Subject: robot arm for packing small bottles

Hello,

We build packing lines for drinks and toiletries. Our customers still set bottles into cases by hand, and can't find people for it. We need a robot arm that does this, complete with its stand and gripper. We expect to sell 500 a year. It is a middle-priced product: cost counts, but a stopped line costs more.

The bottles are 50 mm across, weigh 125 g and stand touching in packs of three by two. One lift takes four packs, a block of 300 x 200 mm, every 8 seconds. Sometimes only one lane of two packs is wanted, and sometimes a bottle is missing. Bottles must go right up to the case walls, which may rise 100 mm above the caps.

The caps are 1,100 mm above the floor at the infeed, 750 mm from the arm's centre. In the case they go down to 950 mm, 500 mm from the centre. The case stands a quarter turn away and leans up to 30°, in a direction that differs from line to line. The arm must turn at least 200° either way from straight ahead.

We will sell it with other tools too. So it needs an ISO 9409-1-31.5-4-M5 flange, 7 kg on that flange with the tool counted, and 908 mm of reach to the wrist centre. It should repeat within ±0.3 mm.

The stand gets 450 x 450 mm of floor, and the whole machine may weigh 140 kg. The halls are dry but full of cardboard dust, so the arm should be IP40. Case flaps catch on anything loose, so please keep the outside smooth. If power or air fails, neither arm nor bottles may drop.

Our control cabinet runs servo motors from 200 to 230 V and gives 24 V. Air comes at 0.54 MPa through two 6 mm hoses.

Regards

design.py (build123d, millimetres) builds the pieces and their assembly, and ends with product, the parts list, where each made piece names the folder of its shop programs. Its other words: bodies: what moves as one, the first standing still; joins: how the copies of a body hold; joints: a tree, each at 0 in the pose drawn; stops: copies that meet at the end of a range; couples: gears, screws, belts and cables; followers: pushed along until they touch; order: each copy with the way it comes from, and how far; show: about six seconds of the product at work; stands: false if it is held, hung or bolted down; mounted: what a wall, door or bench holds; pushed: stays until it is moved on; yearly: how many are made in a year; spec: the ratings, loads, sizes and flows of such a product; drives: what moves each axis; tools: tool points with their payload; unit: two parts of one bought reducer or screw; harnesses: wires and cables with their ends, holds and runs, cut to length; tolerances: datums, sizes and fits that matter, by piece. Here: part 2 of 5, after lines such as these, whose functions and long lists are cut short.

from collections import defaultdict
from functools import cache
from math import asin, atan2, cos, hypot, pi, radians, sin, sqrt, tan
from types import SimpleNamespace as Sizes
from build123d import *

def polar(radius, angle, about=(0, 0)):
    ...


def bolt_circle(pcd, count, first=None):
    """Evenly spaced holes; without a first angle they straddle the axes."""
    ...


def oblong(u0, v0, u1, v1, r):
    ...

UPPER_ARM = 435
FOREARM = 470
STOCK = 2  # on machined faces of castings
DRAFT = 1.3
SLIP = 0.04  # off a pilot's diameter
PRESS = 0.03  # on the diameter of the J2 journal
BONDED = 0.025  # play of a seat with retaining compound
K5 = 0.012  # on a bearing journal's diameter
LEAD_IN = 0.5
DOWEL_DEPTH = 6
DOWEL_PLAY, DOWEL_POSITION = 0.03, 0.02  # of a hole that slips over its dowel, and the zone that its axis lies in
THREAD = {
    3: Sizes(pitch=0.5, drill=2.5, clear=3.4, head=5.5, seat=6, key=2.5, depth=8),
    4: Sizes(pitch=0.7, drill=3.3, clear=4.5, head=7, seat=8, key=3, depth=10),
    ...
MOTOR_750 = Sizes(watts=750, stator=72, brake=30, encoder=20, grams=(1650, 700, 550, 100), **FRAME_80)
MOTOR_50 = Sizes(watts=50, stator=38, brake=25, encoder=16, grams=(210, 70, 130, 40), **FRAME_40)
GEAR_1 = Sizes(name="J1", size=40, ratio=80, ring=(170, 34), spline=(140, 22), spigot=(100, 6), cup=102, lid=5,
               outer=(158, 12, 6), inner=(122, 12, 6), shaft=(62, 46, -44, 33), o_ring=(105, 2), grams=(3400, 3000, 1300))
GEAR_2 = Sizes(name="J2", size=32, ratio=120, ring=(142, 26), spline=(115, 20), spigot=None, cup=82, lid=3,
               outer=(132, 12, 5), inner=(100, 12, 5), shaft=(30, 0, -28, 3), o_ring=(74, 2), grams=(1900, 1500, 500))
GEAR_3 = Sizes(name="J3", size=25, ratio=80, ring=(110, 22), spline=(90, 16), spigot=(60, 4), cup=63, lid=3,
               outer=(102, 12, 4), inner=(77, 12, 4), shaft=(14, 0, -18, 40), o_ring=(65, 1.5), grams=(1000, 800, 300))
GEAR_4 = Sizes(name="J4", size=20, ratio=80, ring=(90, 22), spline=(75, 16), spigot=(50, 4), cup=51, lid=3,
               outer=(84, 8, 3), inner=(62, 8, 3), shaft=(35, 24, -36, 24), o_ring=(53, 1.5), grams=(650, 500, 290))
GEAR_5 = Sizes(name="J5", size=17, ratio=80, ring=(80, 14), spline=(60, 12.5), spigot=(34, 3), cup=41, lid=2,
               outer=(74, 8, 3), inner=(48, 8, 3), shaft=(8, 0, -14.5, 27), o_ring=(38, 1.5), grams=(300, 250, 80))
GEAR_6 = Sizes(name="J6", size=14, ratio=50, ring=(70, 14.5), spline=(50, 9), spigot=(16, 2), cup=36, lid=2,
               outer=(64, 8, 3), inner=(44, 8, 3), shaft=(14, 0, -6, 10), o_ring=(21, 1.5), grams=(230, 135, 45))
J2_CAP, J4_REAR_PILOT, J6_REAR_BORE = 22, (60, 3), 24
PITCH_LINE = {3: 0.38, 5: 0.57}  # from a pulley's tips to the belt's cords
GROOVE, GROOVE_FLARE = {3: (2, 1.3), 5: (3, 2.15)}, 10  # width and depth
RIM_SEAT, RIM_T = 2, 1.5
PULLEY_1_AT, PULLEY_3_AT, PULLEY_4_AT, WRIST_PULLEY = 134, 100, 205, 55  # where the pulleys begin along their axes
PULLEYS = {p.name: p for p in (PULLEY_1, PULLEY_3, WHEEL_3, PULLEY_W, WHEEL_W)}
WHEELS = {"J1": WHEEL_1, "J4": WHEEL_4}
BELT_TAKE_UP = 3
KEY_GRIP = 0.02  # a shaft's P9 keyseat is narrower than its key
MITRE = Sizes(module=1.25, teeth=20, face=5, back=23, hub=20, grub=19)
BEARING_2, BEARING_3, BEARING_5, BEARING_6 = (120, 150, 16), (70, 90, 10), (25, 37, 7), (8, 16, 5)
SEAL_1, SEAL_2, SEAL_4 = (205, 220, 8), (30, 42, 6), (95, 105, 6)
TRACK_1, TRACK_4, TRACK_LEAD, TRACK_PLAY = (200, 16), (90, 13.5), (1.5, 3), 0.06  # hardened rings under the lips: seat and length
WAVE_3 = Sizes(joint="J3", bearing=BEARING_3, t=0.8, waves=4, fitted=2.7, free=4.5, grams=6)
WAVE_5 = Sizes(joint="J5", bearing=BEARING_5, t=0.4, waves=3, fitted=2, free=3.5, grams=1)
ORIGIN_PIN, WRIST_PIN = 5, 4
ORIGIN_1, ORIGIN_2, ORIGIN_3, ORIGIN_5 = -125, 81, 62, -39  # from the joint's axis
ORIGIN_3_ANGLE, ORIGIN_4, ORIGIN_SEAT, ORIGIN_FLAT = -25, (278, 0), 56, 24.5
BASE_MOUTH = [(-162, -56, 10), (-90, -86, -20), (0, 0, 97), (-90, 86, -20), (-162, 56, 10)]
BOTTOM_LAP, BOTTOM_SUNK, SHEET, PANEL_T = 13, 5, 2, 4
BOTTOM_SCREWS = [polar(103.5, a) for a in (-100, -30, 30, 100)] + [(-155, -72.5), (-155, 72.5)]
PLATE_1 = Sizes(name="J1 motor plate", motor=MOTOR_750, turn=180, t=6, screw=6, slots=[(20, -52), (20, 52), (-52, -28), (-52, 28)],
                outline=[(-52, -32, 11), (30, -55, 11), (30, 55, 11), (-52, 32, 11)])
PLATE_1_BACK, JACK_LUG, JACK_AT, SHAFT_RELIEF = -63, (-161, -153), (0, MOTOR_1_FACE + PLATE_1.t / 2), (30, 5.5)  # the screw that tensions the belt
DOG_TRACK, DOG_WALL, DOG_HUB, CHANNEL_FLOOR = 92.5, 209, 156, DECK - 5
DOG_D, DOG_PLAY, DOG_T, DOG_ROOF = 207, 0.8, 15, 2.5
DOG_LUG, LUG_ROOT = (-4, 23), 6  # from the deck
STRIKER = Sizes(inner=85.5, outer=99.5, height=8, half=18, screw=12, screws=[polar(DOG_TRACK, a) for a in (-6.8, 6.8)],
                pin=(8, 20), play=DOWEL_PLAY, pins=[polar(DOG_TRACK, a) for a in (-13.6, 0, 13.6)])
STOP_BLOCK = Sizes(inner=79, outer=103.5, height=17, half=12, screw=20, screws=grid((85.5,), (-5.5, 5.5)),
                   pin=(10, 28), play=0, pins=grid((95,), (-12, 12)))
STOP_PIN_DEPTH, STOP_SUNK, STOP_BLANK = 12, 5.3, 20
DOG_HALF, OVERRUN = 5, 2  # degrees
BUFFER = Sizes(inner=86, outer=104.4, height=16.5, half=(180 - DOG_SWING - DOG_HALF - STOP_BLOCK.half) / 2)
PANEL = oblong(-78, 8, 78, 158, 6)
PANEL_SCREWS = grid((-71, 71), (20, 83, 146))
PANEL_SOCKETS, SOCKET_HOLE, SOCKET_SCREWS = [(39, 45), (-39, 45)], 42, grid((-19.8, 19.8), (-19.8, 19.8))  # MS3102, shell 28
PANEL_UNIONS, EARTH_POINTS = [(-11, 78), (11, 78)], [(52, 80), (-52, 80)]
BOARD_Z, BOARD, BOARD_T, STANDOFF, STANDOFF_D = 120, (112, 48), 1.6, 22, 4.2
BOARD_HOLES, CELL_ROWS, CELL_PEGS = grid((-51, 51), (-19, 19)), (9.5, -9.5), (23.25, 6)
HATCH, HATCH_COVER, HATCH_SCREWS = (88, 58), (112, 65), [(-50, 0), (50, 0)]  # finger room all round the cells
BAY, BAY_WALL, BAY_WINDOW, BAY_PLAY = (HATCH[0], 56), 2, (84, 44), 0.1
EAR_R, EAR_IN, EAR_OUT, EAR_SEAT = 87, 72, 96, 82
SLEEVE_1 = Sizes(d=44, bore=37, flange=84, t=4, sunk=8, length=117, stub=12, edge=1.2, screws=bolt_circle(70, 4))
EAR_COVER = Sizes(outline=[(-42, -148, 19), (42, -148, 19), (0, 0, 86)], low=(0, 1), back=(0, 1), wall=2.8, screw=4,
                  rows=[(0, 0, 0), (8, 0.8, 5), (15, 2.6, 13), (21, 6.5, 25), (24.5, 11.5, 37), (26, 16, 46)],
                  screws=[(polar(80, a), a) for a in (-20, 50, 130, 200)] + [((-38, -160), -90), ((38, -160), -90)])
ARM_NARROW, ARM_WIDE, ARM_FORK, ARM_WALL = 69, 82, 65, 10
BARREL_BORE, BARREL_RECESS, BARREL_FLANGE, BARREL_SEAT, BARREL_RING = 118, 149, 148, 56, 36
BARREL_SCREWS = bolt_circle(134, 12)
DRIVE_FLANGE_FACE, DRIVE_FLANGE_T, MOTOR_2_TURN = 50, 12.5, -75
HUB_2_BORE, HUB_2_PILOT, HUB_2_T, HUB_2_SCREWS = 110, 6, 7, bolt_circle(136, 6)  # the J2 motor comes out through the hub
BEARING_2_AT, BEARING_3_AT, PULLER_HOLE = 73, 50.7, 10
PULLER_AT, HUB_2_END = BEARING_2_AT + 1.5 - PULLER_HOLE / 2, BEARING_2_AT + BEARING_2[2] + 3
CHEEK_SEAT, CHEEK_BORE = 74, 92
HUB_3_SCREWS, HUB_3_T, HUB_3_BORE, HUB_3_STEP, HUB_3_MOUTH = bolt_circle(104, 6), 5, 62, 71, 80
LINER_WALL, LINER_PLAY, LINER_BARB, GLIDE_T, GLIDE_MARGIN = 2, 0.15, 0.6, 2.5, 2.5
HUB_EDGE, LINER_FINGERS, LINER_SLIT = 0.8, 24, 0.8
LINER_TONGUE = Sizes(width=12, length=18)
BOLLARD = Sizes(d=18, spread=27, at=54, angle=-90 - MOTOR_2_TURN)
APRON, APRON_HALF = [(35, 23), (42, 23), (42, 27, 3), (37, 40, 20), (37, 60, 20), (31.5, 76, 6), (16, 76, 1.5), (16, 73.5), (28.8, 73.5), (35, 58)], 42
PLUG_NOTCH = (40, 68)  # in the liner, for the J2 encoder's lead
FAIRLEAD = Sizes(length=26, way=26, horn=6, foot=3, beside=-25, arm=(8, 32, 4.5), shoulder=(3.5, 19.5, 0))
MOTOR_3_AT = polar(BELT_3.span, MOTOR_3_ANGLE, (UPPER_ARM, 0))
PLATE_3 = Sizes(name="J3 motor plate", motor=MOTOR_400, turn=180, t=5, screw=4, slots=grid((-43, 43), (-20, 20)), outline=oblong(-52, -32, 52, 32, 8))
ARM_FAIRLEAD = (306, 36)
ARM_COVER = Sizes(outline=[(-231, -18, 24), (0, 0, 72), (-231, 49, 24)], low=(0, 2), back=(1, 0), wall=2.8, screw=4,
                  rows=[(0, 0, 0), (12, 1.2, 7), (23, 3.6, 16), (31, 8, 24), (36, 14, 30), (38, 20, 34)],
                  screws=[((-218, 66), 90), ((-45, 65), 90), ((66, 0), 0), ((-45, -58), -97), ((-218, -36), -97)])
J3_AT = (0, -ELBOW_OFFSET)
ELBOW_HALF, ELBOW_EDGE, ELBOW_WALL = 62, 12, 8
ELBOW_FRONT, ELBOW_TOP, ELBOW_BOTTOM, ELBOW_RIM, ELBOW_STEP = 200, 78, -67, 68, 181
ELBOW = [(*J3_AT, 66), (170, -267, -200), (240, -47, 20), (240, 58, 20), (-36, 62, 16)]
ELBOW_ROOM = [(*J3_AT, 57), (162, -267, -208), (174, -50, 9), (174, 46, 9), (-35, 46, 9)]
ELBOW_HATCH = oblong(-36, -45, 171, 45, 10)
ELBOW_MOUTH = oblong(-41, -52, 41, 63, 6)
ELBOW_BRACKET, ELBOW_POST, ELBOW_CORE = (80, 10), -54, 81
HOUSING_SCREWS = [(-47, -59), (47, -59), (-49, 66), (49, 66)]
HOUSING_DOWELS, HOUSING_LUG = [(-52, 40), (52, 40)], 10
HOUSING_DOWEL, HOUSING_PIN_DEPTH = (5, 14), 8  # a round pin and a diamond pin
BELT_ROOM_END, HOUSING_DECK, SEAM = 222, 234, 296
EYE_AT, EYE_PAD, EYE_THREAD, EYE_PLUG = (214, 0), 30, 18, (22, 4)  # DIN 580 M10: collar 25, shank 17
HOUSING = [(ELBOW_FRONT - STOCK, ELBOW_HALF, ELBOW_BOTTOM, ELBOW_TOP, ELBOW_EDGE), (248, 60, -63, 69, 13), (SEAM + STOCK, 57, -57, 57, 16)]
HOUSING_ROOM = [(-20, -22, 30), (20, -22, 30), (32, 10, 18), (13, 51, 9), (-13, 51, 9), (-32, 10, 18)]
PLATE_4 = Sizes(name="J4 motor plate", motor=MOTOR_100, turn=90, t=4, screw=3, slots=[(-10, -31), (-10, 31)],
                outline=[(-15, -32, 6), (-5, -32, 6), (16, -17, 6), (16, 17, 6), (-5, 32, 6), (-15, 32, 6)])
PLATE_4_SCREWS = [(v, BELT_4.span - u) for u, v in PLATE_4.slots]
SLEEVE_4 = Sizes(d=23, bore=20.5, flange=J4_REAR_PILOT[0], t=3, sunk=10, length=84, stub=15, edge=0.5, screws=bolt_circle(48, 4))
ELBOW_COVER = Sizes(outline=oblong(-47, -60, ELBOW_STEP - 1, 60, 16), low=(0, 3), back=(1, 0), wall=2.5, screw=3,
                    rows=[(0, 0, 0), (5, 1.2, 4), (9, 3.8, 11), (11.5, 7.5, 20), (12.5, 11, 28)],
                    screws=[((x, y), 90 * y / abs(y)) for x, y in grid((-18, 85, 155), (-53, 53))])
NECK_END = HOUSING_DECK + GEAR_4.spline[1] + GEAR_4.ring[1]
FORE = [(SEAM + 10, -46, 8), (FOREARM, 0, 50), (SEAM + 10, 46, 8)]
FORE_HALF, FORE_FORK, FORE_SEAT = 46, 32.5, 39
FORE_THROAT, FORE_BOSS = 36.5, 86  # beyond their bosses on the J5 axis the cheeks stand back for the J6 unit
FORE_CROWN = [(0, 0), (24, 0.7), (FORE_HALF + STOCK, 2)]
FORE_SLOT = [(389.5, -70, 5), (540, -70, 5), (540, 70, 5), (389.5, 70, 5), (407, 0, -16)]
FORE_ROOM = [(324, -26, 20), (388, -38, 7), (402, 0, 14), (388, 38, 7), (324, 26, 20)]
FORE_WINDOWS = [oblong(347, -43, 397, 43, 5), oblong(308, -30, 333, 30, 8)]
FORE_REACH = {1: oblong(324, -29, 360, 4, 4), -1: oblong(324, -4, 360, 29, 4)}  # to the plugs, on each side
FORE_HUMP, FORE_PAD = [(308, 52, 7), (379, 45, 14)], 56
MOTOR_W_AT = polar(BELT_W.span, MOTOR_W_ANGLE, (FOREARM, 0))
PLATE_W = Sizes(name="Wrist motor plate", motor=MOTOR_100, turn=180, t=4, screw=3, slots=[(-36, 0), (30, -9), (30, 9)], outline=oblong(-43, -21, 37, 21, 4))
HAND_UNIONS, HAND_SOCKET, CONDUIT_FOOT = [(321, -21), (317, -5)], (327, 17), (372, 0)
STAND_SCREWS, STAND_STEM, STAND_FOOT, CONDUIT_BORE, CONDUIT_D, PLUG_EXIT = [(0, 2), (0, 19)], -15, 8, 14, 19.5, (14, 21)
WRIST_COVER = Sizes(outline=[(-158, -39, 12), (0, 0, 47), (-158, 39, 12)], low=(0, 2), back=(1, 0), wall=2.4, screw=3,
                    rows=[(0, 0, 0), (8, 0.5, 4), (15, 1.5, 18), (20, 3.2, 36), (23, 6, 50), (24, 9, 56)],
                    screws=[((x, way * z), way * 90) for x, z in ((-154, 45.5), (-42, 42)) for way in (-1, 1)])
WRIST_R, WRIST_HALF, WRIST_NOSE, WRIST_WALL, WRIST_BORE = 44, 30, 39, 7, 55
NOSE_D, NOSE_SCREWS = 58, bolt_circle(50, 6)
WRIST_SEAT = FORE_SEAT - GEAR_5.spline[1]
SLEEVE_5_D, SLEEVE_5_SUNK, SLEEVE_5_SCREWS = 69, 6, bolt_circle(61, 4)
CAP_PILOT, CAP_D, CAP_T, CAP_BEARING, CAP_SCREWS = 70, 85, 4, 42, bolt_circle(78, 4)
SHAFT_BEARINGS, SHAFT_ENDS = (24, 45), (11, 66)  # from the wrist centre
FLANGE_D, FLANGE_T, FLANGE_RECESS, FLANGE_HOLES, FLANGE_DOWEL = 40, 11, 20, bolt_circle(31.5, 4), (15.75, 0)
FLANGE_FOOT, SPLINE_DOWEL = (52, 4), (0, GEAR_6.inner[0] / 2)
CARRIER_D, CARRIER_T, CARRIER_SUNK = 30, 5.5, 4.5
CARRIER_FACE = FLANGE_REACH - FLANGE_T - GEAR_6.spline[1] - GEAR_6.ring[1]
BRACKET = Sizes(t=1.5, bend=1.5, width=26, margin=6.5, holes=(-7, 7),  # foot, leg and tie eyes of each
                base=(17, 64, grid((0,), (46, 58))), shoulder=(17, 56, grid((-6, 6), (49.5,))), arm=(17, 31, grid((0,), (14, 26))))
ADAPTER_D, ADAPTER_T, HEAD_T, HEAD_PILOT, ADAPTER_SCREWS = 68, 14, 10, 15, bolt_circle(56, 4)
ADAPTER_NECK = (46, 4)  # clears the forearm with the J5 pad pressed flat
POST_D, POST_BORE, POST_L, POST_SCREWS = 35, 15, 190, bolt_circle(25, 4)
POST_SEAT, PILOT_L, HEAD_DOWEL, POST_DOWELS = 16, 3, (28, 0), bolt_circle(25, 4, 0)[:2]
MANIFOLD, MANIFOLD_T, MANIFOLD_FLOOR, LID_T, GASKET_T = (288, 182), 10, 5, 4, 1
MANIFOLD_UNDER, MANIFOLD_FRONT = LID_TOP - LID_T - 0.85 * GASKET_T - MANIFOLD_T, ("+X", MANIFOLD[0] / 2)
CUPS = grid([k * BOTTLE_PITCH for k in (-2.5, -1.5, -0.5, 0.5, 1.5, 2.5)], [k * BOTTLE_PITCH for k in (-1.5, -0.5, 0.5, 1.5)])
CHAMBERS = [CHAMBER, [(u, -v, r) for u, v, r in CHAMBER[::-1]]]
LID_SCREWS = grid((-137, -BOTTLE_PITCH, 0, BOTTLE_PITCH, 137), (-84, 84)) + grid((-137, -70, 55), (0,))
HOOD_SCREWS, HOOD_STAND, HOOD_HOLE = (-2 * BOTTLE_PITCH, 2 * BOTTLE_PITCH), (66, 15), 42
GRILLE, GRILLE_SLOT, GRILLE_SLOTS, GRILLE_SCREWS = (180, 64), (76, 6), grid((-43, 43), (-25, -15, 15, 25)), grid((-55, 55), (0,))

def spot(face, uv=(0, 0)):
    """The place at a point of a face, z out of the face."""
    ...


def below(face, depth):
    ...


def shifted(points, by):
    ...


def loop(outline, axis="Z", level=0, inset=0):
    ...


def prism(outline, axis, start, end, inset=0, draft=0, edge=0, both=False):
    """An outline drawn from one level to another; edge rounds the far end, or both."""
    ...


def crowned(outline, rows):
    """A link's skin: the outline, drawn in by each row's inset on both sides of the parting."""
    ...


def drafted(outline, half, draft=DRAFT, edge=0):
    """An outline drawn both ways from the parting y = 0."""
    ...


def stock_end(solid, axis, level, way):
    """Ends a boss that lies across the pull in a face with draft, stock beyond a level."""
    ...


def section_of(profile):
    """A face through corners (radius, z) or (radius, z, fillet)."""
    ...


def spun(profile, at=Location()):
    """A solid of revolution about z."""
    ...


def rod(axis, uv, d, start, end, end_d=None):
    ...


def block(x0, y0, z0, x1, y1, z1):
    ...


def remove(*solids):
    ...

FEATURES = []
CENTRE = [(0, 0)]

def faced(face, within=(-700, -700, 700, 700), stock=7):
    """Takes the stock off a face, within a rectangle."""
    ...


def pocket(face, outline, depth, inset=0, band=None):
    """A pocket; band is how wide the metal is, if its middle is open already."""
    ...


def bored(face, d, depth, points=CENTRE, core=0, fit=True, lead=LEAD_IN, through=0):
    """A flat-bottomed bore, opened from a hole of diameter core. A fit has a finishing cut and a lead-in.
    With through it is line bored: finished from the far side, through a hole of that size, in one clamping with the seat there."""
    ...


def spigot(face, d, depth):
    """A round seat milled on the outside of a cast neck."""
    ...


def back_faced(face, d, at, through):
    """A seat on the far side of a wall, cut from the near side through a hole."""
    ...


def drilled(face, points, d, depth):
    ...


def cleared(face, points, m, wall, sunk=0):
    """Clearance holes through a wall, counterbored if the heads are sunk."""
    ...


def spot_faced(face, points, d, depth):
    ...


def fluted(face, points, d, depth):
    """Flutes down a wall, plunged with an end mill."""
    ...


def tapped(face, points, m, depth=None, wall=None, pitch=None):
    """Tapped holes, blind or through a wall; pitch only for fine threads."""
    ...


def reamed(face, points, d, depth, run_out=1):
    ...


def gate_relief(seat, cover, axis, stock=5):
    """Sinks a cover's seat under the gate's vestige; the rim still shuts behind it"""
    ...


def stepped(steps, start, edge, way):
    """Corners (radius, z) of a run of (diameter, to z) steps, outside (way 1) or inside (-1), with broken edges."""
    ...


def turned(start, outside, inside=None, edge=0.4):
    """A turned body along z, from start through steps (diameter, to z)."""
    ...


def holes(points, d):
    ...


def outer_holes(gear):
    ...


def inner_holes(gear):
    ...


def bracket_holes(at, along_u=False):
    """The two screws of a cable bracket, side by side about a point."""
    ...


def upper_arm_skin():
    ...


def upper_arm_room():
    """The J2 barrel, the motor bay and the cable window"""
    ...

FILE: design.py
@cache
def make_upper_arm():
    drive, idle, seat, axis = ("+Y", ARM_WIDE), ("-Y", -ARM_WIDE), ("+Y", CHEEK_SEAT), (UPPER_ARM, 0)
    core = CHEEK_BORE - 2 * STOCK
    with BuildPart() as arm:
        add(upper_arm_skin())
        remove(upper_arm_room())
        for side, screws, m, through in ((drive, BARREL_SCREWS, 6, 0), (idle, HUB_2_SCREWS, 5, BARREL_BORE)):
            barrel, floor = below(side, ARM_WIDE - ARM_NARROW), below(side, ARM_WIDE - BARREL_SEAT)
            faced(side)
            bored(barrel, BARREL_RECESS, ARM_NARROW - BARREL_SEAT, core=BARREL_BORE - 2 * STOCK, fit=False)
            bored(floor, BARREL_BORE, BARREL_SEAT - BARREL_RING + 1, core=BARREL_BORE - 2 * STOCK, through=through)
            tapped(floor, screws, m)
            tapped(side, shifted([p for p, _ in ARM_COVER.screws], axis), ARM_COVER.screw)
            gate_relief(side, ARM_COVER, axis)
        bored(drive, GEAR_3.ring[0], ARM_WIDE - CHEEK_SEAT, [axis], core)
        bored(seat, CHEEK_BORE + 1, CHEEK_SEAT - ARM_FORK + 1, [axis], core, fit=False)
        tapped(seat, shifted(outer_holes(GEAR_3), axis), GEAR_3.outer[2], wall=CHEEK_SEAT - ARM_FORK)
        tapped(drive, shifted(PLATE_3.slots, MOTOR_3_AT), PLATE_3.screw)
        bored(idle, CHEEK_BORE, ARM_WIDE - ARM_FORK + 1, [axis], core, through=CHEEK_BORE + 1)
        reamed(("+Y", ARM_NARROW), [(ORIGIN_2, 0)], ORIGIN_PIN, DOWEL_DEPTH)
        reamed(drive, [polar(ORIGIN_3, ORIGIN_3_ANGLE, axis)], ORIGIN_PIN, ARM_WIDE - ARM_FORK + 1)
        tapped(idle, shifted(HUB_3_SCREWS, axis) + bracket_holes(ARM_FAIRLEAD, True), 4)
    return arm.part


# ================================================================ elbow block
@cache
def elbow_block_skin():
    with BuildPart() as skin:
        add(drafted(ELBOW, ELBOW_HALF, edge=ELBOW_EDGE))
        remove(drafted(oblong(ELBOW_FRONT + 3.5, -120, 300, 120, 4), 70, -DRAFT))
        remove(drafted(oblong(-100, ELBOW_RIM + 3.5, ELBOW_STEP - 3.5, 120, 3), 70, -DRAFT))
    return skin.part


@cache
def elbow_block_room():
    """The J4 motor bay, with bosses round the J3 axis"""
    half = ELBOW_HALF - ELBOW_WALL
    with BuildPart() as room:
        add(prism(ELBOW_ROOM, "Y", -half, half, edge=5, both=True))
        remove(rod("Y", J3_AT, 96, 48, ELBOW_HALF, 104), rod("Y", J3_AT, 98, -44, -ELBOW_HALF, 104))
        remove(prism([(*p, 7) for p in bracket_holes(ELBOW_BRACKET, True)], "Z", -100, ELBOW_POST + STOCK))
        add(prism(ELBOW_HATCH, "Z", 40, ELBOW_RIM + 8))
        add(prism(ELBOW_MOUTH, "X", 160, ELBOW_FRONT + 8))
        add(rod("Y", J3_AT, GEAR_3.spigot[0] - 2 * STOCK, 0, ELBOW_HALF + 4))
        add(rod("Y", J3_AT, ELBOW_CORE, 0, -ELBOW_HALF - 4))
    return room.part


@cache
def make_elbow_block():
    drive, idle, top, front = ("+Y", ELBOW_HALF), ("-Y", -ELBOW_HALF), ("+Z", ELBOW_RIM), ("+X", ELBOW_FRONT)
    seat, core, sunk = ("+Y", CHEEK_SEAT - GEAR_3.spline[1]), GEAR_3.spigot[0] - 2 * STOCK, ELBOW_HALF - BEARING_3_AT + WAVE_3.fitted
    with BuildPart() as elbow:
        add(elbow_block_skin())
        remove(elbow_block_room())
        bored(drive, GEAR_3.spline[0] + 2, ELBOW_HALF - seat[1], [J3_AT], core, fit=False)
        bored(seat, GEAR_3.spigot[0], ELBOW_WALL + 3, [J3_AT], core, through=ELBOW_CORE)
        cleared(seat, shifted(inner_holes(GEAR_3), J3_AT), GEAR_3.inner[2], ELBOW_WALL + STOCK)
        bored(idle, BEARING_3[1], sunk, [J3_AT], ELBOW_CORE)
        bored(below(idle, sunk), ELBOW_CORE + 2 * STOCK, 5, [J3_AT], ELBOW_CORE, fit=False)
        reamed(drive, [polar(ORIGIN_3, 90 + ORIGIN_3_ANGLE, J3_AT)], ORIGIN_PIN, DOWEL_DEPTH)
        back_faced(("-Y", seat[1] - ELBOW_WALL), 87, J3_AT, GEAR_3.spigot[0])
        faced(top, (-200, -200, ELBOW_STEP, 200), 12)
        tapped(top, [p for p, _ in ELBOW_COVER.screws], ELBOW_COVER.screw)
        gate_relief(top, ELBOW_COVER, (0, 0))
        spot_faced(("+Z", ELBOW_POST + STOCK), [ELBOW_BRACKET], 34, STOCK)
        tapped(("+Z", ELBOW_POST), bracket_holes(ELBOW_BRACKET, True), 4)
        faced(front)
        tapped(front, HOUSING_SCREWS, 5)
        reamed(front, HOUSING_DOWELS, HOUSING_DOWEL[0], HOUSING_PIN_DEPTH)
    return elbow.part


@cache
def j4_housing_skin():
    lug, back, r = ELBOW_FRONT + HOUSING_LUG + STOCK, ELBOW_FRONT - STOCK, EYE_PAD / 2
    pad = prism([(back - r, 0, r + 2), (*EYE_AT, r)], "Z", ELBOW_TOP - 12, ELBOW_TOP + 6)
    with BuildPart() as skin:
        add(Solid.make_loft([loop(oblong(-half, low, half, high, r), "X", x) for x, half, low, high, r in HOUSING]))
        add(pad & prism(oblong(-EYE_PAD, 0, EYE_PAD, ELBOW_TOP + STOCK + 0.7, 4), "X", back, SEAM, draft=DRAFT))
        for y, z in HOUSING_SCREWS:
            remove(prism([(y, z, 6.5), (y * 1.4, z * 1.4, 14)], "X", lug, SEAM + 6, draft=-DRAFT))
    return skin.part


@cache
def j4_housing_room():
    """Belt room behind the deck and gear room before it"""
    start, mouth = HOUSING_DECK + STOCK, SEAL_4[1] / 2 - 3
    with BuildPart() as room:
        add(prism(HOUSING_ROOM, "X", ELBOW_FRONT - 6, BELT_ROOM_END, edge=4))
        add(rod("X", (0, 0), GEAR_4.spigot[0] - 2 * STOCK, ELBOW_FRONT, SEAM))
        add(spun([(0, start), (53, start, 4), (51.5, SEAM - 14, 3), (mouth, SEAM - 10), (mouth, SEAM + 6), (0, SEAM + 6)], spot(("+X", 0))))
    return room.part


@cache
def make_j4_housing():
    back, front, deck = ("-X", ELBOW_FRONT), ("+X", SEAM), ("+X", HOUSING_DECK)
    behind, core = ("-X", HOUSING_DECK - 10), GEAR_4.spigot[0] - 2 * STOCK
    with BuildPart() as housing:
        add(j4_housing_skin())
        remove(j4_housing_room())
        faced(back)
        bored(below(behind, -STOCK), 72, STOCK, core=core, fit=False)
        cleared(behind, inner_holes(GEAR_4), GEAR_4.inner[2], 10 + STOCK)
        cleared(back, HOUSING_SCREWS, 5, HOUSING_LUG + STOCK)
        tapped(back, PLATE_4_SCREWS, PLATE_4.screw)
        reamed(back, HOUSING_DOWELS, HOUSING_DOWEL[0] + DOWEL_PLAY, HOUSING_PIN_DEPTH)
        faced(front)
        bored(front, SEAL_4[1], SEAL_4[2] + 1, core=SEAL_4[1] - 6)
        bored(below(deck, -STOCK), GEAR_4.spline[0] + 3, STOCK, core=core, fit=False)
        bored(deck, GEAR_4.spigot[0], 11, core=core)
        spot_faced(("+X", ELBOW_FRONT + HOUSING_LUG + STOCK), HOUSING_SCREWS, 11, STOCK)
        faced(("+Z", ELBOW_TOP))
        tapped(("+Z", ELBOW_TOP), [EYE_AT], 10, wall=EYE_THREAD)  # for a DIN 580 M10 lifting eye
        spot_faced(("+Y", ORIGIN_SEAT + 3), [ORIGIN_4], 11, 3)
        reamed(("+Y", ORIGIN_SEAT), [ORIGIN_4], ORIGIN_PIN, DOWEL_DEPTH)
    return housing.part


# ================================================================ forearm and wrist housing
@cache
def forearm_skin():
    with BuildPart() as skin:
        add(crowned(FORE, FORE_CROWN))
        add(drafted(FORE_HUMP, 32, edge=4))
        add(stock_end(rod("X", (0, 0), TRACK_4[0] + 2 * STOCK, NECK_END - 6, SEAM + 8), "X", NECK_END, -1))
        remove(prism(FORE_SLOT, "Y", -FORE_THROAT, FORE_THROAT, edge=2, both=True))
        add([rod("Y", (FOREARM, 0), FORE_BOSS, way * FORE_FORK, way * FORE_SEAT, FORE_BOSS + 3) for way in (1, -1)])
    return skin.part


@cache
def forearm_room():
    """The bay of the two wrist motors"""
    with BuildPart() as room:
        add(prism(FORE_ROOM, "Y", -38, 38, edge=4, both=True))
        remove(*[rod("Y", shifted([p], (FOREARM, 0))[0], 10, way * 33, way * 40) for p, _ in WRIST_COVER.screws[:2] for way in (1, -1)])
        for window in FORE_WINDOWS:
            add(prism(window, "Y", -FORE_HALF - 6, FORE_HALF + 6))
        add([prism(window, "Y", way * 30, way * (FORE_HALF + 6)) for way, window in FORE_REACH.items()])
        add(spun([(0, NECK_END - 6), (16, NECK_END - 6), (16, NECK_END + 17), (33, NECK_END + 17, 4), (33, 320), (0, 320)], spot(("+X", 0))))
        add(rod("Y", (FOREARM, 0), GEAR_5.spline[0] - 2, 0, FORE_HALF + 6))
        add(rod("Y", (FOREARM, 0), CAP_PILOT - 2 * STOCK, 0, -FORE_HALF - 6))
    return room.part


def wrist_motor_at(way):
    """The J5 motor (way 1) lies above the J4 line, the J6 motor (-1) below it."""
    return MOTOR_W_AT[0], way * MOTOR_W_AT[1]


@cache
def make_forearm():
    drive, idle, back, top = ("+Y", FORE_HALF), ("-Y", -FORE_HALF), ("-X", NECK_END), ("+Z", FORE_PAD)
    seat, axis, core = ("+Y", FORE_SEAT), (FOREARM, 0), GEAR_5.spline[0] - 2
    with BuildPart() as forearm:
        add(forearm_skin())
        remove(forearm_room())
        for side, way in ((drive, 1), (idle, -1)):
            faced(side)
            tapped(side, shifted([p for p, _ in WRIST_COVER.screws], axis), WRIST_COVER.screw, 6)
            gate_relief(side, WRIST_COVER, axis)
            tapped(side, shifted(PLATE_W.slots, wrist_motor_at(way)), PLATE_W.screw, 9)
        bored(drive, GEAR_5.ring[0], FORE_HALF - FORE_SEAT, [axis], core)
        bored(seat, GEAR_5.spline[0] + 2, FORE_SEAT - FORE_FORK + 1, [axis], core, fit=False)
        tapped(seat, shifted(outer_holes(GEAR_5), axis), GEAR_5.outer[2], wall=FORE_SEAT - FORE_FORK)
        bored(idle, CAP_PILOT, FORE_HALF - FORE_FORK + 1, [axis], CAP_PILOT - 2 * STOCK, through=GEAR_5.spline[0] + 2)
        reamed(idle, [(FOREARM + ORIGIN_5, 0)], WRIST_PIN, FORE_HALF - FORE_FORK + 1)
        reamed(drive, [ORIGIN_4], ORIGIN_PIN, DOWEL_DEPTH + 1)
        tapped(idle, shifted(CAP_SCREWS, axis), 3)
        faced(back)
        spigot(back, TRACK_4[0], SEAM + 1.5 - NECK_END)
        bored(back, SLEEVE_4.flange, SLEEVE_4.sunk, core=32)
        tapped(back, outer_holes(GEAR_4), GEAR_4.outer[2], 9)
        tapped(below(back, SLEEVE_4.sunk), SLEEVE_4.screws, 3, wall=7)
        faced(top)
        tapped(top, HAND_UNIONS, 12, wall=11, pitch=1)
        tapped(top, [HAND_SOCKET], 16, wall=11, pitch=1.5)
        tapped(top, shifted(STAND_SCREWS, CONDUIT_FOOT), 4, wall=11)
    return forearm.part


@cache
def wrist_housing_skin():
    half = WRIST_HALF + STOCK
    with BuildPart() as skin:
        add(spun([(0, -half), (WRIST_R - 1, -half, 5), (WRIST_R, 0), (WRIST_R - 1, half, 5), (0, half)], spot(("+Y", 0))))
        add(stock_end(rod("X", (0, 0), NOSE_D, 0, WRIST_NOSE + 6), "X", WRIST_NOSE, 1))
    return skin.part


@cache
def wrist_housing_room():
    """The mitre gear chamber"""
    with BuildPart() as room:
        add(rod("Y", (0, 0), WRIST_BORE - 2 * STOCK, -WRIST_HALF - 6, WRIST_SEAT - WRIST_WALL - STOCK))
        add(rod("Y", (0, 0), GEAR_5.spigot[0] - 2 * STOCK, 0, WRIST_HALF + 6))
        add(rod("X", (0, 0), CARRIER_D - 2 * STOCK, 0, WRIST_NOSE + 6))
    return room.part


@cache
def make_wrist_housing():
    drive, idle, nose = ("+Y", WRIST_HALF), ("-Y", -WRIST_HALF), ("+X", WRIST_NOSE)
    seat, spline, floor = below(idle, SLEEVE_5_SUNK), ("+Y", WRIST_SEAT), WRIST_SEAT - WRIST_WALL
    with BuildPart() as housing:
        add(wrist_housing_skin())
        remove(wrist_housing_room())
        faced(drive)
        bored(drive, GEAR_5.spline[0] + 2, WRIST_HALF - WRIST_SEAT, core=GEAR_5.spigot[0] - 2 * STOCK, fit=False)
        bored(spline, GEAR_5.spigot[0], WRIST_WALL + 3, core=GEAR_5.spigot[0] - 2 * STOCK, through=WRIST_BORE)
        cleared(spline, inner_holes(GEAR_5), GEAR_5.inner[2], WRIST_WALL)
        faced(idle)
        bored(idle, SLEEVE_5_D, SLEEVE_5_SUNK, core=WRIST_BORE - 2 * STOCK)
        bored(seat, WRIST_BORE, floor - seat[1], core=GEAR_5.spigot[0] - 2 * STOCK, fit=False)
        tapped(seat, SLEEVE_5_SCREWS, 3)
        reamed(idle, [(ORIGIN_5, 0)], WRIST_PIN, DOWEL_DEPTH)
        faced(nose)
        bored(nose, CARRIER_D, WRIST_NOSE - 20, core=CARRIER_D - 2 * STOCK)
        tapped(nose, NOSE_SCREWS, 3)
        spot_faced(("-Z", -WRIST_R), CENTRE, 11, 7)  # grease port
        tapped(("-Z", 7 - WRIST_R), CENTRE, 5, wall=12)
    return housing.part


# ================================================================ moulded covers
COVER_LAND = 3  # at a cover screw
# Each screw bears on a knurled sleeve that is pressed into the land: its diameter and its collar's
COVER_SLEEVE, COLLAR_T, SLEEVE_GRIP = {3: (4.8, 6.6), 4: (6, 8)}, 0.5, 0.08
NOTCH_PLAY, BOSS_WALL, BOSS_SHIFT, NOTCH_DRAFT, NOTCH_TOP = 0.8, 1.6, 1, 2, 45


def drawn_back(cover, back):
    return [(u + cover.back[0] * back * (k in cover.low), v + cover.back[1] * back * (k in cover.low), r) for k, (u, v, r) in enumerate(cover.outline)]


def cover_loft(cover, wall=0):
    """A cover's outside, or with wall the room in it; the rim lies on z = 0."""
    height, sections = cover.rows[-1][0], []
    for z, inset, back in cover.rows:
        rise = z / height
        sections.append(loop(drawn_back(cover, back), "Z", z - wall * rise, inset + wall * (1 - 0.7 * rise**4)))
    return Solid.make_loft(sections)


def cover_notches(cover):
    """The scallops that the screw heads lie in."""
    r = THREAD[cover.screw].head / 2 + NOTCH_PLAY
    return [prism([(*p, r), (*polar(16, way, p), r + 2)], "Z", COVER_LAND, NOTCH_TOP, draft=-NOTCH_DRAFT) for p, way in cover.screws]


def cover_room(cover):
    """The boss behind each scallop blends into the wall with half the wall's thickness"""
    d = THREAD[cover.screw].head + 2 * (NOTCH_PLAY + BOSS_WALL + BOSS_SHIFT)
    bosses = [rod("Z", polar(BOSS_SHIFT, way, p), d, -1, NOTCH_TOP, d + 2 * NOTCH_TOP * tan(radians(NOTCH_DRAFT))) for p, way in cover.screws]
    room = cover_loft(cover, cover.wall).cut(*[boss.rotate(Axis(boss.center(), (0, 0, 1)), way) for boss, (_, way) in zip(bosses, cover.screws)])
    roots = [e for face in room.faces().filter_by(GeomType.CONE) for e in face.edges() if (e @ 0.5).Z > 0.01]
    return room.fillet(cover.wall / 2, roots)


def cover_outside(cover):
    return cover_loft(cover).cut(*cover_notches(cover))


def cover_inside(cover):
    pins = [rod("Z", p, COVER_SLEEVE[cover.screw][0] - SLEEVE_GRIP, 0, COVER_LAND) for p, _ in cover.screws]
    return [cover_room(cover), *pins]


def mirrored(cover):
    """The same cover for the other side."""
    last = len(cover.outline) - 1
    return Sizes(**{**vars(cover), "outline": [(u, -v, r) for u, v, r in cover.outline[::-1]], "low": [last - k for k in cover.low],
                    "screws": [((u, -v), -way) for (u, v), way in cover.screws]})


def shell(cover):
    with BuildPart() as moulding:
        add(cover_outside(cover))
        remove(*cover_inside(cover))
    return moulding.part


@cache
def make_shoulder_cover():
    return shell(EAR_COVER)


@cache
def make_arm_cable_cover():
    return shell(ARM_COVER)


@cache
def make_arm_belt_cover():
    return shell(mirrored(ARM_COVER))


@cache
def make_elbow_cover():
    return shell(ELBOW_COVER)


@cache
def make_forearm_cover():
    return shell(WRIST_COVER)


# ================================================================ turned pieces
@cache
def make_j2_drive_flange():
    """Carries the J2 motor, and joins the circular spline to the upper arm; z is the arm's y."""
    back, front = ("-Z", DRIVE_FLANGE_FACE), ("+Z", BARREL_SEAT + DRIVE_FLANGE_T)
    seat = EAR_SEAT - GEAR_2.spline[1]
    with BuildPart() as flange:
        turned(back[1], [(BARREL_BORE - 2 * SLIP, BARREL_SEAT), (BARREL_FLANGE, front[1])],
               [(MOTOR_750.pilot, back[1] + 3), (SEAL_2[1] - 6, seat - SEAL_2[2] - 1), (SEAL_2[1], seat), (GEAR_2.spline[0], front[1])])
        cleared(front, BARREL_SCREWS, 6, DRIVE_FLANGE_T, 6.3)
        cleared(back, inner_holes(GEAR_2), GEAR_2.inner[2], seat - back[1], 5.3)
        tapped(back, motor_holes(MOTOR_750, MOTOR_2_TURN), MOTOR_750.screw, wall=seat - back[1])
    return flange.part


@cache
def make_j2_hub():
    """The bearing goes on warm. With the liner out, the claws of an inside puller reach behind its inner ring through the two windows."""
    front, neck, end = ("+Z", BARREL_SEAT + HUB_2_T), BEARING_2[0] + 5, HUB_2_END
    with BuildPart() as hub:
        turned(BARREL_SEAT - HUB_2_PILOT, [(BARREL_BORE - 2 * SLIP, BARREL_SEAT), (BARREL_FLANGE, front[1]),
                                           (neck, BEARING_2_AT), (BEARING_2[0] + PRESS, end)], [(HUB_2_BORE, end)], HUB_EDGE)
        cleared(front, HUB_2_SCREWS, 5, HUB_2_T)
        for side in (("+X", neck / 2), ("-X", -neck / 2)):
            drilled(side, [(0, PULLER_AT)], PULLER_HOLE, 9)
    return hub.part

@cache
def make_j3_hub():
    front, shoulder = ("+Z", ARM_WIDE + HUB_3_T), BEARING_3_AT + BEARING_3[2]
    with BuildPart() as hub:
        turned(BEARING_3_AT, [(BEARING_3[0] + 2 * K5, shoulder), (BEARING_3[0] + 6, ARM_FORK + 1), (CHEEK_BORE - SLIP, ARM_WIDE), (116, front[1])],
               [(HUB_3_BORE, HUB_3_STEP), (HUB_3_MOUTH, front[1])], HUB_EDGE)
        cleared(front, HUB_3_SCREWS, 4, HUB_3_T)
    return hub.part


@cache
def make_j2_hub_liner():
    """Keeps the harness off the barrel, the hub, the bearing and the motor. Its buttons, on sprung tongues, snap into the puller windows and shut them."""
    r, start, brim = HUB_2_BORE / 2 - LINER_PLAY, BARREL_RING + 1, BEARING_2[1] / 2 - 2.5
    bore, under, collar = r - LINER_WALL, EAR_OUT - 1.6, BEARING_2[0] / 2
    with BuildPart() as liner:
        add(spun([(bore, start, 1), (r - LEAD_IN, start), (r, start + 2), (r, HUB_2_END), (collar, HUB_2_END), (collar, under),
                  (brim, under), (brim, EAR_OUT, 1), (bore, EAR_OUT, 7)], Rot(0, 0, 90)))
        with BuildSketch(Plane.YZ):
            with Locations((LINER_TONGUE.width / 2 - LINER_TONGUE.length, PULLER_AT)):
                Rectangle(LINER_TONGUE.length + LINER_SLIT, LINER_TONGUE.width + 2 * LINER_SLIT, align=(Align.MIN, Align.CENTER))
                Rectangle(LINER_TONGUE.length, LINER_TONGUE.width, align=(Align.MIN, Align.CENTER), mode=Mode.SUBTRACT)
        extrude(amount=HUB_2_BORE / 2, both=True, mode=Mode.SUBTRACT)
        add([rod("X", (0, PULLER_AT), PULLER_HOLE + 0.6, way * (r - 1), way * (HUB_2_BORE / 2 + LINER_BARB), PULLER_HOLE - 1) for way in (1, -1)])
        remove(prism(oblong(-PLUG_NOTCH[0] / 2, 0, PLUG_NOTCH[0] / 2, PLUG_NOTCH[1], 6), "X", 0, 2 * r).rotate(Axis.Z, -MOTOR_2_TURN))
        with BuildSketch(Plane.XZ.rotated((0, 0, BOLLARD.angle - APRON_HALF))):
            add(section_of(APRON))
        revolve(axis=Axis.Z, revolution_arc=2 * APRON_HALF)
        between = spun([(r - 1, start), (r - 1, EAR_OUT), (29, EAR_OUT), (30.5, 74), (36, 59), (36, start)], Rot(0, 0, 180))
        add([(rod("X", (0, BOLLARD.at), BOLLARD.d, 0, r) & between).solid().rotate(Axis.Z, BOLLARD.angle + way * BOLLARD.spread) for way in (1, -1)])
    return liner.part


@cache
def make_j3_hub_liner():
    """A bell mouth that leads the harness into the hub, clear of its screws. Its fingers snap behind the hub's inner end."""
    r, start, rim = HUB_3_BORE / 2 - LINER_PLAY, BEARING_3_AT - 5, ARM_WIDE + HUB_3_T + 4.5
    bore, bead, mouth = r - LINER_WALL, HUB_3_BORE / 2 + HUB_EDGE + LINER_BARB, HUB_3_MOUTH / 2 - 0.5
    with BuildPart() as liner:
        add(spun([(bore, start, 1), (r - LEAD_IN, start), (bead, BEARING_3_AT - 1), (bead, BEARING_3_AT), (r, BEARING_3_AT), (r, HUB_3_STEP),
                  (mouth, HUB_3_STEP), (mouth, rim - 4), (mouth + 8, rim - 4), (mouth + 8, rim, 2), (bore, rim, 16)]))
        with BuildSketch(Plane.XY.offset(start)):
            with PolarLocations(r, LINER_FINGERS):
                Rectangle(4 * LINER_WALL, LINER_SLIT)
        extrude(amount=HUB_3_STEP - start - 1, mode=Mode.SUBTRACT)
    return liner.part


def fairlead(floor, height, roof):
    """Leads the harness clear of a window's edges without gripping it. Without a roof, the cover closes its fork."""
    f = FAIRLEAD
    half, side = f.length / 2, f.way / 2 + f.horn
    with BuildPart() as fork:
        add(prism(oblong(-half, f.beside - side, half, BRACKET.margin, 2), "Z", 0, f.foot))
        add(prism(oblong(-half, 0, half, floor, 0.45 * floor), "Y", f.beside - side + 3, f.beside + side - 3))
        if roof:
            add(prism(oblong(-half, height - roof, half, height, 0.45 * roof), "Y", f.beside - side + 3, f.beside + side - 3))
        for y in (f.beside - side, f.beside + side - f.horn):
            add(prism(oblong(-half, y, half, y + f.horn, 2.8), "Z", 0, height))
        remove(*[rod("Z", p, THREAD[4].clear, 0, f.foot) for p in bracket_holes((0, 0), True)])
    return fork.part


@cache
def make_shoulder_fairlead():
    return fairlead(*FAIRLEAD.shoulder)


@cache
def make_arm_fairlead():
    return fairlead(*FAIRLEAD.arm)


def glide_plate(cover):
    """Lines the top of a cover, where the harness sweeps."""
    _, inset, back = cover.rows[-1]
    with BuildPart() as plate:
        add(prism(drawn_back(cover, back), "Z", 0, GLIDE_T, inset + GLIDE_MARGIN))
    return plate.part


@cache
def make_shoulder_glide_plate():
    return glide_plate(EAR_COVER)


@cache
def make_arm_glide_plate():
    return glide_plate(ARM_COVER)


@cache
def make_elbow_glide_plate():
    return glide_plate(ELBOW_COVER)


def bearing_seats(end):
    """The bore for a gear shaft's two bearings."""
    near, far = SHAFT_BEARINGS
    return [(BEARING_6[1] + BONDED, near + BEARING_6[2]), (BEARING_6[1] - 2, far), (BEARING_6[1] + BONDED, end)]


@cache
def make_wrist_sleeve():
    end = SHAFT_BEARINGS[1] + BEARING_6[2]
    with BuildPart() as sleeve:
        turned(SHAFT_BEARINGS[0], [(SLEEVE_5_D - SLIP, WRIST_HALF), (BEARING_5[0] + 3, CAP_BEARING), (BEARING_5[0] + K5, end)], bearing_seats(end), 0.3)
        cleared(("+Z", WRIST_HALF), SLEEVE_5_SCREWS, 3, SLEEVE_5_SUNK, 3.2)
    return sleeve.part


@cache
def make_j5_bearing_cap():
    front, floor = ("+Z", FORE_HALF + CAP_T), CAP_BEARING + BEARING_5[2] + WAVE_5.fitted
    with BuildPart() as cap:
        turned(CAP_BEARING - 2, [(CAP_PILOT - SLIP, FORE_HALF), (CAP_D, front[1]), (46, floor + 2.5)], [(BEARING_5[1], floor), (BEARING_5[0] + 2, floor + 2.5)])
        cleared(front, CAP_SCREWS, 3, CAP_T)
        cleared(front, [(ORIGIN_5, 0)], WRIST_PIN, CAP_T)
    return cap.part


@cache
def make_j6_carrier():
    """Screwed to the wrist's nose; its rim carries the outer race of the J6 unit."""
    front, end = ("+Z", CARRIER_FACE), CARRIER_FACE + 2.5
    with BuildPart() as carrier:
        turned(SHAFT_BEARINGS[0], [(CARRIER_D - SLIP, WRIST_NOSE), (NOSE_D, CARRIER_FACE - CARRIER_T), (GEAR_6.ring[0], CARRIER_FACE), (J6_REAR_BORE - SLIP, end)],
               bearing_seats(end), 0.3)
        cleared(front, NOSE_SCREWS, 3, CARRIER_FACE - WRIST_NOSE, CARRIER_SUNK)
        tapped(front, outer_holes(GEAR_6), GEAR_6.outer[2], wall=CARRIER_T)
    return carrier.part


@cache
def make_gear_shaft():
    d, (start, end) = BEARING_6[0], SHAFT_ENDS
    with BuildPart() as shaft:
        turned(start, [(d - BONDED, MITRE.back), (d + 2.4, SHAFT_BEARINGS[0]), (d - BONDED, end)], edge=0.3)
        for seat_end in (MITRE.back, end):
            keyseat(MOTOR_50, seat_end)
    return shaft.part


@cache
def make_shaft_spacer():
    length = WRIST_PULLEY - SHAFT_BEARINGS[1] - BEARING_6[2]
    with BuildPart() as spacer:
        turned(0, [(BEARING_6[0] + 2.4, length)], [(BEARING_6[0] + 0.1, length)], 0.2)
    return spacer.part


@cache
def make_tool_flange():
    """ISO 9409-1-31.5-4-M5. The heads of its screws pass down flutes in the spigot."""
    front, foot = ("+Z", FLANGE_T), ("+Z", FLANGE_FOOT[1])
    with BuildPart() as flange:
        turned(0, [FLANGE_FOOT, (FLANGE_D - 0.02, FLANGE_T)], [(GEAR_6.spigot[0], GEAR_6.spigot[1] + 0.5), (12, FLANGE_T - 6), (FLANGE_RECESS, FLANGE_T)], 0.3)
        fluted(front, inner_holes(GEAR_6), THREAD[GEAR_6.inner[2]].seat, FLANGE_T - foot[1])
        cleared(foot, inner_holes(GEAR_6), GEAR_6.inner[2], foot[1])
        tapped(front, FLANGE_HOLES, 5, wall=FLANGE_T)
        reamed(front, [FLANGE_DOWEL], 5, 7)
        reamed(foot, [SPLINE_DOWEL], 3, foot[1] + 1)
        faced(("-X", -ORIGIN_FLAT), stock=3)
    return flange.part


def cable_sleeve(sleeve):
    """Keeps the harness off the fast hollow shaft of a reducer, and off the cored hole behind it."""
    with BuildPart() as tube:
        turned(-sleeve.stub, [(sleeve.d + 4, 0), (sleeve.flange - 0.2, sleeve.t), (sleeve.d, sleeve.length)], [(sleeve.bore, sleeve.length)], sleeve.edge)
        cleared(("-Z", 0), sleeve.screws, 3, sleeve.t)
    return tube.part


@cache
def make_j1_cable_sleeve():
    return cable_sleeve(SLEEVE_1)


@cache
def make_j4_cable_sleeve():
    return cable_sleeve(SLEEVE_4)


def seal_track(seal, seat, length):
    """A hardened and ground ring for a lip to run on; its cone leads the lip on."""
    r, inside, (rise, run), edge = seal[0] / 2, (seat + TRACK_PLAY) / 2, TRACK_LEAD, 0.3
    outer = [(r - rise, 0), (r, run), (r, length - edge), (r - edge, length)]
    inner = stepped([(2 * inside, length)], 0, edge, -1)
    with BuildPart() as ring:
        FEATURES.append(Sizes(kind="turn", outer=outer, inner=inner))
        add(spun(outer + inner[::-1]))
    return ring.part


@cache
def make_j1_seal_track():
    return seal_track(SEAL_1, *TRACK_1)


@cache
def make_j4_seal_track():
    return seal_track(SEAL_4, *TRACK_4)


# ================================================================ pulleys
def tip_diameter(pulley):
    return round(pulley.teeth * pulley.pitch / pi - 2 * PITCH_LINE[pulley.pitch], 2)


def toothed(pulley, start):
    """Round-bottomed belt grooves of the 3M and 5M form (ISO 13050)."""
    d, depth = GROOVE[pulley.pitch]
    r = tip_diameter(pulley) / 2 - depth + d / 2
    groove = prism([(r, 0, d / 2), (r + d, 0, d / 2 + d * sin(radians(GROOVE_FLARE)))], "Z", start, start + pulley.width)
    FEATURES.append(Sizes(kind="teeth", face=("+Z", start + pulley.width), d=d, r=r, teeth=pulley.teeth, depth=pulley.width))
    remove(*[groove.rotate(Axis.Z, 360 * (k + 0.5) / pulley.teeth) for k in range(pulley.teeth)])


def key_top(shaft, key):
    """From the axis to the top of a DIN 6885 key."""
    return (shaft + key - 1) / 2


def key_outline(motor, end, under=0):
    """A parallel key in a motor's shaft or one of the same size, 2 short of the seat's end."""
    r = motor.key / 2
    return [(0, end - 2 - z, r - under / 2) for z in (motor.key_length - r, r)]


def key_shape(motor, end, under=0):
    top = key_top(motor.shaft, motor.key)
    return prism(key_outline(motor, end, under), "X", top - motor.key, top)


def keyseat(motor, end):
    depth = motor.shaft / 2 + motor.key - key_top(motor.shaft, motor.key)
    FEATURES.append(Sizes(kind="keyseat", face=("+X", motor.shaft / 2), outline=key_outline(motor, end, KEY_GRIP), width=motor.key, depth=depth))
    remove(key_shape(motor, end, KEY_GRIP))


def keyed_bore(bore, key, start, end):
    remove(rod("Z", (0, 0), bore, start, end), block(0, -key / 2, start, key_top(bore, key) + 0.3, key / 2, end))


@cache
def make_pulley(name):
    p = PULLEYS[name]
    length, start = p.width + 2 * RIM_SEAT, -p.hub[1] if p.hub else 0
    with BuildPart() as body:
        add([rod("Z", (0, 0), p.seat, 0, length), rod("Z", (0, 0), tip_diameter(p), RIM_SEAT, length - RIM_SEAT)])
        toothed(p, RIM_SEAT)
        if p.hub:
            add(rod("Z", (0, 0), p.hub[0], start, 0))
        if p.rim:
            add([rod("Z", (0, 0), p.rim, z, z + RIM_T) for z in (RIM_SEAT - RIM_T, length - RIM_SEAT)])
        keyed_bore(p.bore, p.key, start, length)
        remove(rod("X", (0, length / 2), p.grub[0], 0, tip_diameter(p)))
    return body.part


def input_pulley(gear):
    """Its recess is centred on the hollow shaft."""
    sizes, (shaft, bore) = WHEELS[gear.name], gear.shaft[:2]
    web = sizes.width - sizes.recess
    with BuildPart() as wheel:
        turned(0, [(tip_diameter(sizes), sizes.width)], [(bore, web), (shaft, sizes.width)], 0.3)
        cleared(("-Z", 0), sizes.screws, sizes.screw, web)
        toothed(sizes, 0)
    return wheel.part


@cache
def make_j1_input_pulley():
    return input_pulley(GEAR_1)


@cache
def make_j4_input_pulley():
    return input_pulley(GEAR_4)


# ================================================================ sheet pieces
def motor_holes(motor, turn=0):
    return bolt_circle(motor.pcd, motor.screws, 45 + turn)


def motor_plate(plate):
    """Slots let the motor slide to tension its belt."""
    with BuildPart() as sheet:
        with BuildSketch():
            add(Face(loop(plate.outline)))
            holes(CENTRE, plate.motor.pilot + 0.3)
            with Locations(*plate.slots):
                SlotCenterToCenter(BELT_TAKE_UP, THREAD[plate.screw].clear, mode=Mode.SUBTRACT)
        extrude(amount=plate.t)
        tapped(("+Z", plate.t), motor_holes(plate.motor, plate.turn), plate.motor.screw, wall=plate.t)
        if plate is PLATE_1:
            tapped(("-X", PLATE_1_BACK), [(0, plate.t / 2)], 3, 11)
    return sheet.part


@cache
def make_j1_motor_plate():
    return motor_plate(PLATE_1)


@cache
def make_j3_motor_plate():
    return motor_plate(PLATE_3)


@cache
def make_j4_motor_plate():
    return motor_plate(PLATE_4)


@cache
def make_wrist_motor_plate():
    return motor_plate(PLATE_W)


def sector(radius, middle, half):
    Circle(radius)
    Polygon((0, 0), polar(DOG_D, middle - half), polar(DOG_D, middle + half), align=None, mode=Mode.INTERSECT)


@cache
def make_j1_dog_ring():
    """The shoulder's striker takes the lug along until it meets a buffer of the base: a stop beyond a full turn.
    The brim roofs the buffers at every angle; the heads of the reducer's screws, 1 mm above it, keep it down."""
    (low, high), inner = DOG_LUG, STRIKER.inner + 1
    with BuildPart() as ring:
        turned(low, [(DOG_D, high)], [(GEAR_1.spline[0] + DOG_PLAY, high)])
        faced(("-Z", 0), (-DOG_HUB / 2 - 2, -DOG_D, DOG_D, DOG_D))
        with BuildSketch(mode=Mode.PRIVATE) as hub:
            sector(DOG_WALL / 2, 180, DOG_HALF)
            Circle(DOG_HUB / 2)
            fillet(hub.vertices().filter_by(lambda v: -DOG_HUB / 2 < v.X < 0), LUG_ROOT)
        with BuildSketch(Plane.XY.offset(low)):
            Circle(DOG_D)
            add(hub.sketch, mode=Mode.SUBTRACT)
        extrude(amount=DOG_T - DOG_ROOF - low, mode=Mode.SUBTRACT)
        FEATURES.append(Sizes(kind="rebate", face=("-Z", low), inner=DOG_HUB, outer=DOG_D, depth=DOG_T - DOG_ROOF - low, half=DOG_HALF, d=2 * LUG_ROOT))
        faced(("+Z", DOG_T), (-inner, -DOG_D, DOG_D, DOG_D), high)
        # Over the brim, the lug has the same radial flanks for the striker as under it for the buffers.
        with BuildSketch(Plane.XY.offset(DOG_T)):
            Circle(DOG_D)
            add(hub.sketch, mode=Mode.SUBTRACT)
        extrude(amount=high - DOG_T, mode=Mode.SUBTRACT)
        FEATURES.append(Sizes(kind="flanks", face=("+Z", high), inner=2 * inner, outer=DOG_D, depth=high - DOG_T, half=DOG_HALF, d=2 * LUG_ROOT))
    return ring.part


def track_piece(sizes):
    with BuildSketch() as flat:
        sector(sizes.outer, 0, sizes.half)
        holes(CENTRE, 2 * sizes.inner)
    extrude(flat.sketch, sizes.height)


def stop_block(sizes):
    """The dowels take the buffer's 17 kN: at most 113 MPa in shear, and 71 MPa on their holes in the casting."""
    top = ("+Z", sizes.height)
    with BuildPart() as stop:
        track_piece(sizes)
        if sizes is STOP_BLOCK:
            faced(top)
        cleared(top, sizes.screws, 5, sizes.height, STOP_SUNK)
        reamed(top, sizes.pins, sizes.pin[0] + sizes.play, sizes.height + 1)
    return stop.part


@cache
def make_j1_stop_block():
    return stop_block(STOP_BLOCK)


@cache
def make_j1_striker():
    return stop_block(STRIKER)


@cache
def make_j1_buffer():
    """A urethane bar of 424 N/mm that lies against the base's wall. At full speed the stretched, loaded arm (176 J) and its drive (171 J)
    press it in by 40 mm, or 24 degrees, with 17 kN. It fills 65% of the channel's section at rest, and 95% then."""
    with BuildPart() as bar:
        track_piece(BUFFER)
    return bar.part


@cache
def make_bottom_plate():
    with BuildPart() as sheet:
        with BuildSketch():
            add(Face(loop(BASE_MOUTH, inset=-BOTTOM_LAP)))
            holes(BOTTOM_SCREWS, THREAD[4].clear)
        extrude(amount=SHEET)
    return sheet.part


@cache
def make_connector_panel():
    """Seen from inside the base."""
    inside, board = ("+Z", PANEL_T), (0, BOARD_Z)
    with BuildPart() as sheet:
        with BuildSketch():
            add(Face(loop(PANEL)))
            holes(PANEL_SCREWS, THREAD[4].clear)
            holes(PANEL_SOCKETS, SOCKET_HOLE)
            with Locations(board):
                RectangleRounded(*HATCH, 3, mode=Mode.SUBTRACT)
        extrude(amount=PANEL_T)
        drilled(inside, shifted(BOARD_HOLES, board), STANDOFF_D, PANEL_T + 1)
        tapped(inside, [p for at in PANEL_SOCKETS for p in shifted(SOCKET_SCREWS, at)] + shifted(HATCH_SCREWS, board), 3, wall=PANEL_T)
        tapped(inside, EARTH_POINTS, 4, wall=PANEL_T)
        tapped(inside, PANEL_UNIONS, 12, wall=PANEL_T, pitch=1)
    return sheet.part


@cache
def make_battery_cover():
    with BuildPart() as sheet:
        with BuildSketch():
            RectangleRounded(*HATCH_COVER, 5)
            holes(HATCH_SCREWS, THREAD[3].clear)
        extrude(amount=SHEET)
    return sheet.part


@cache
def make_battery_bay():
    """Walls the cells in from the hatch to the board, so that no finger reaches the motor terminals. It sits on the four standoffs, under the board."""
    depth = STANDOFF - PANEL_T
    with BuildPart() as bay:
        with BuildSketch():
            RectangleRounded(BAY[0] + 2 * BAY_WALL, BAY[1] + 2 * BAY_WALL, 3 + BAY_WALL)
        extrude(amount=depth)
        with BuildSketch():
            RectangleRounded(*BOARD, 3)
            holes(BOARD_HOLES, STANDOFF_D + 2 * BAY_PLAY)
            holes(HATCH_SCREWS, THREAD[4].clear)
        extrude(amount=BAY_WALL)
        with BuildSketch():
            RectangleRounded(*BAY, 3)
        extrude(amount=depth - BAY_WALL, mode=Mode.SUBTRACT)
        with BuildSketch():
            RectangleRounded(*BAY_WINDOW, 3)
        extrude(amount=depth, mode=Mode.SUBTRACT)
    return bay.part


def bracket_screws(foot):
    return [(foot - BRACKET.margin, v) for v in BRACKET.holes]


def cable_bracket(foot, leg, eyes):
    """An angle with two screw holes in its foot and two eyes for a tie in its leg."""
    t = BRACKET.t
    with BuildPart() as angle:
        with BuildSketch(Plane.XZ) as section:
            Polygon((0, 0), (foot, 0), (foot, t), (t, t), (t, leg), (0, leg), align=None)
            fillet(section.vertices().sort_by_distance((t, t, 0))[0], BRACKET.bend)
            fillet(section.vertices().sort_by_distance((0, 0, 0))[0], BRACKET.bend + t)
        extrude(amount=BRACKET.width / 2, both=True)
        remove(*[rod("Z", p, THREAD[4].clear, -1, 2 * t) for p in bracket_screws(foot)])
        remove(*[rod("X", p, THREAD[4].clear, -1, 2 * t) for p in eyes])
    return angle.part


@cache
def make_base_cable_bracket():
    return cable_bracket(*BRACKET.base)


@cache
def make_shoulder_cable_bracket():
    return cable_bracket(*BRACKET.shoulder)


@cache
def make_arm_cable_bracket():
    return cable_bracket(*BRACKET.arm)


@cache
def make_battery_board():
    with BuildPart() as board:
        with BuildSketch():
            Rectangle(*BOARD)
            holes(BOARD_HOLES, 3.2)
            holes([(way * CELL_PEGS[0], y + way * CELL_PEGS[1]) for y in CELL_ROWS for way in (-1, 1)], 2.6)
        extrude(amount=BOARD_T)
    return board.part


# ================================================================ gripper
@cache
def make_tool_adapter():
    """Its upper face mates with ISO 9409-1-31.5-4-M5"""
    under = ("-Z", -ADAPTER_T)
    with BuildPart() as adapter:
        turned(-ADAPTER_T, [(ADAPTER_D, -ADAPTER_NECK[1]), (ADAPTER_NECK[0], 0), (FLANGE_RECESS - SLIP, 4)], [(HEAD_PILOT, 4 - ADAPTER_T), (12, 4)])
        cleared(under, FLANGE_HOLES, 5, ADAPTER_T, 5.5)
        tapped(under, ADAPTER_SCREWS, 5, wall=ADAPTER_T - ADAPTER_NECK[1])
        reamed(under, [HEAD_DOWEL], 5, DOWEL_DEPTH)
        reamed(("+Z", 0), [(0, FLANGE_DOWEL[0])], 5, DOWEL_DEPTH)
    return adapter.part


@cache
def make_post_head():
    top = ("+Z", HEAD_T)
    with BuildPart() as head:
        turned(-PILOT_L, [(POST_SEAT - SLIP, 0), (ADAPTER_D, HEAD_T), (HEAD_PILOT - SLIP, HEAD_T + PILOT_L)])
        cleared(top, POST_SCREWS, 5, HEAD_T, 5.3)
        cleared(top, ADAPTER_SCREWS, 5, HEAD_T)
        reamed(top, [HEAD_DOWEL], 5, HEAD_T + 1)
        reamed(top, POST_DOWELS[:1], 4, HEAD_T + 1)
    return head.part


@cache
def make_gripper_post():
    with BuildPart() as post:
        turned(0, [(POST_D, POST_L)], [(POST_BORE, POST_L - PILOT_L - 1), (POST_SEAT, POST_L)])
        for end, dowel_holes in ((("+Z", POST_L), POST_DOWELS[:1]), (("-Z", 0), POST_DOWELS)):
            tapped(end, POST_SCREWS, 5, 14)
            reamed(end, dowel_holes, 4, DOWEL_DEPTH + 0.5)
    return post.part


@cache
def make_manifold():
    """Two vacuum chambers, one for each lane of two packs."""
    top = ("+Z", MANIFOLD_T)
    with BuildPart() as manifold:
        Box(*MANIFOLD, MANIFOLD_T, align=(Align.CENTER, Align.CENTER, Align.MIN))
        for chamber in CHAMBERS:
            pocket(top, chamber, MANIFOLD_T - MANIFOLD_FLOOR)
        spot_faced(top, POST_SCREWS, THREAD[5].seat, 5)
        tapped(top, LID_SCREWS, 4, wall=MANIFOLD_T)
        tapped(("-Z", 0), CUPS, 10, wall=MANIFOLD_FLOOR, pitch=1)
        for side in (("+Y", MANIFOLD[1] / 2), ("-Y", -MANIFOLD[1] / 2)):
            tapped(side, [(x, MANIFOLD_T / 2) for x in HOOD_SCREWS], 4, 8)
        tapped(MANIFOLD_FRONT, shifted(GRILLE_SCREWS, (0, MANIFOLD_T / 2)), 4, 8)
    return manifold.part
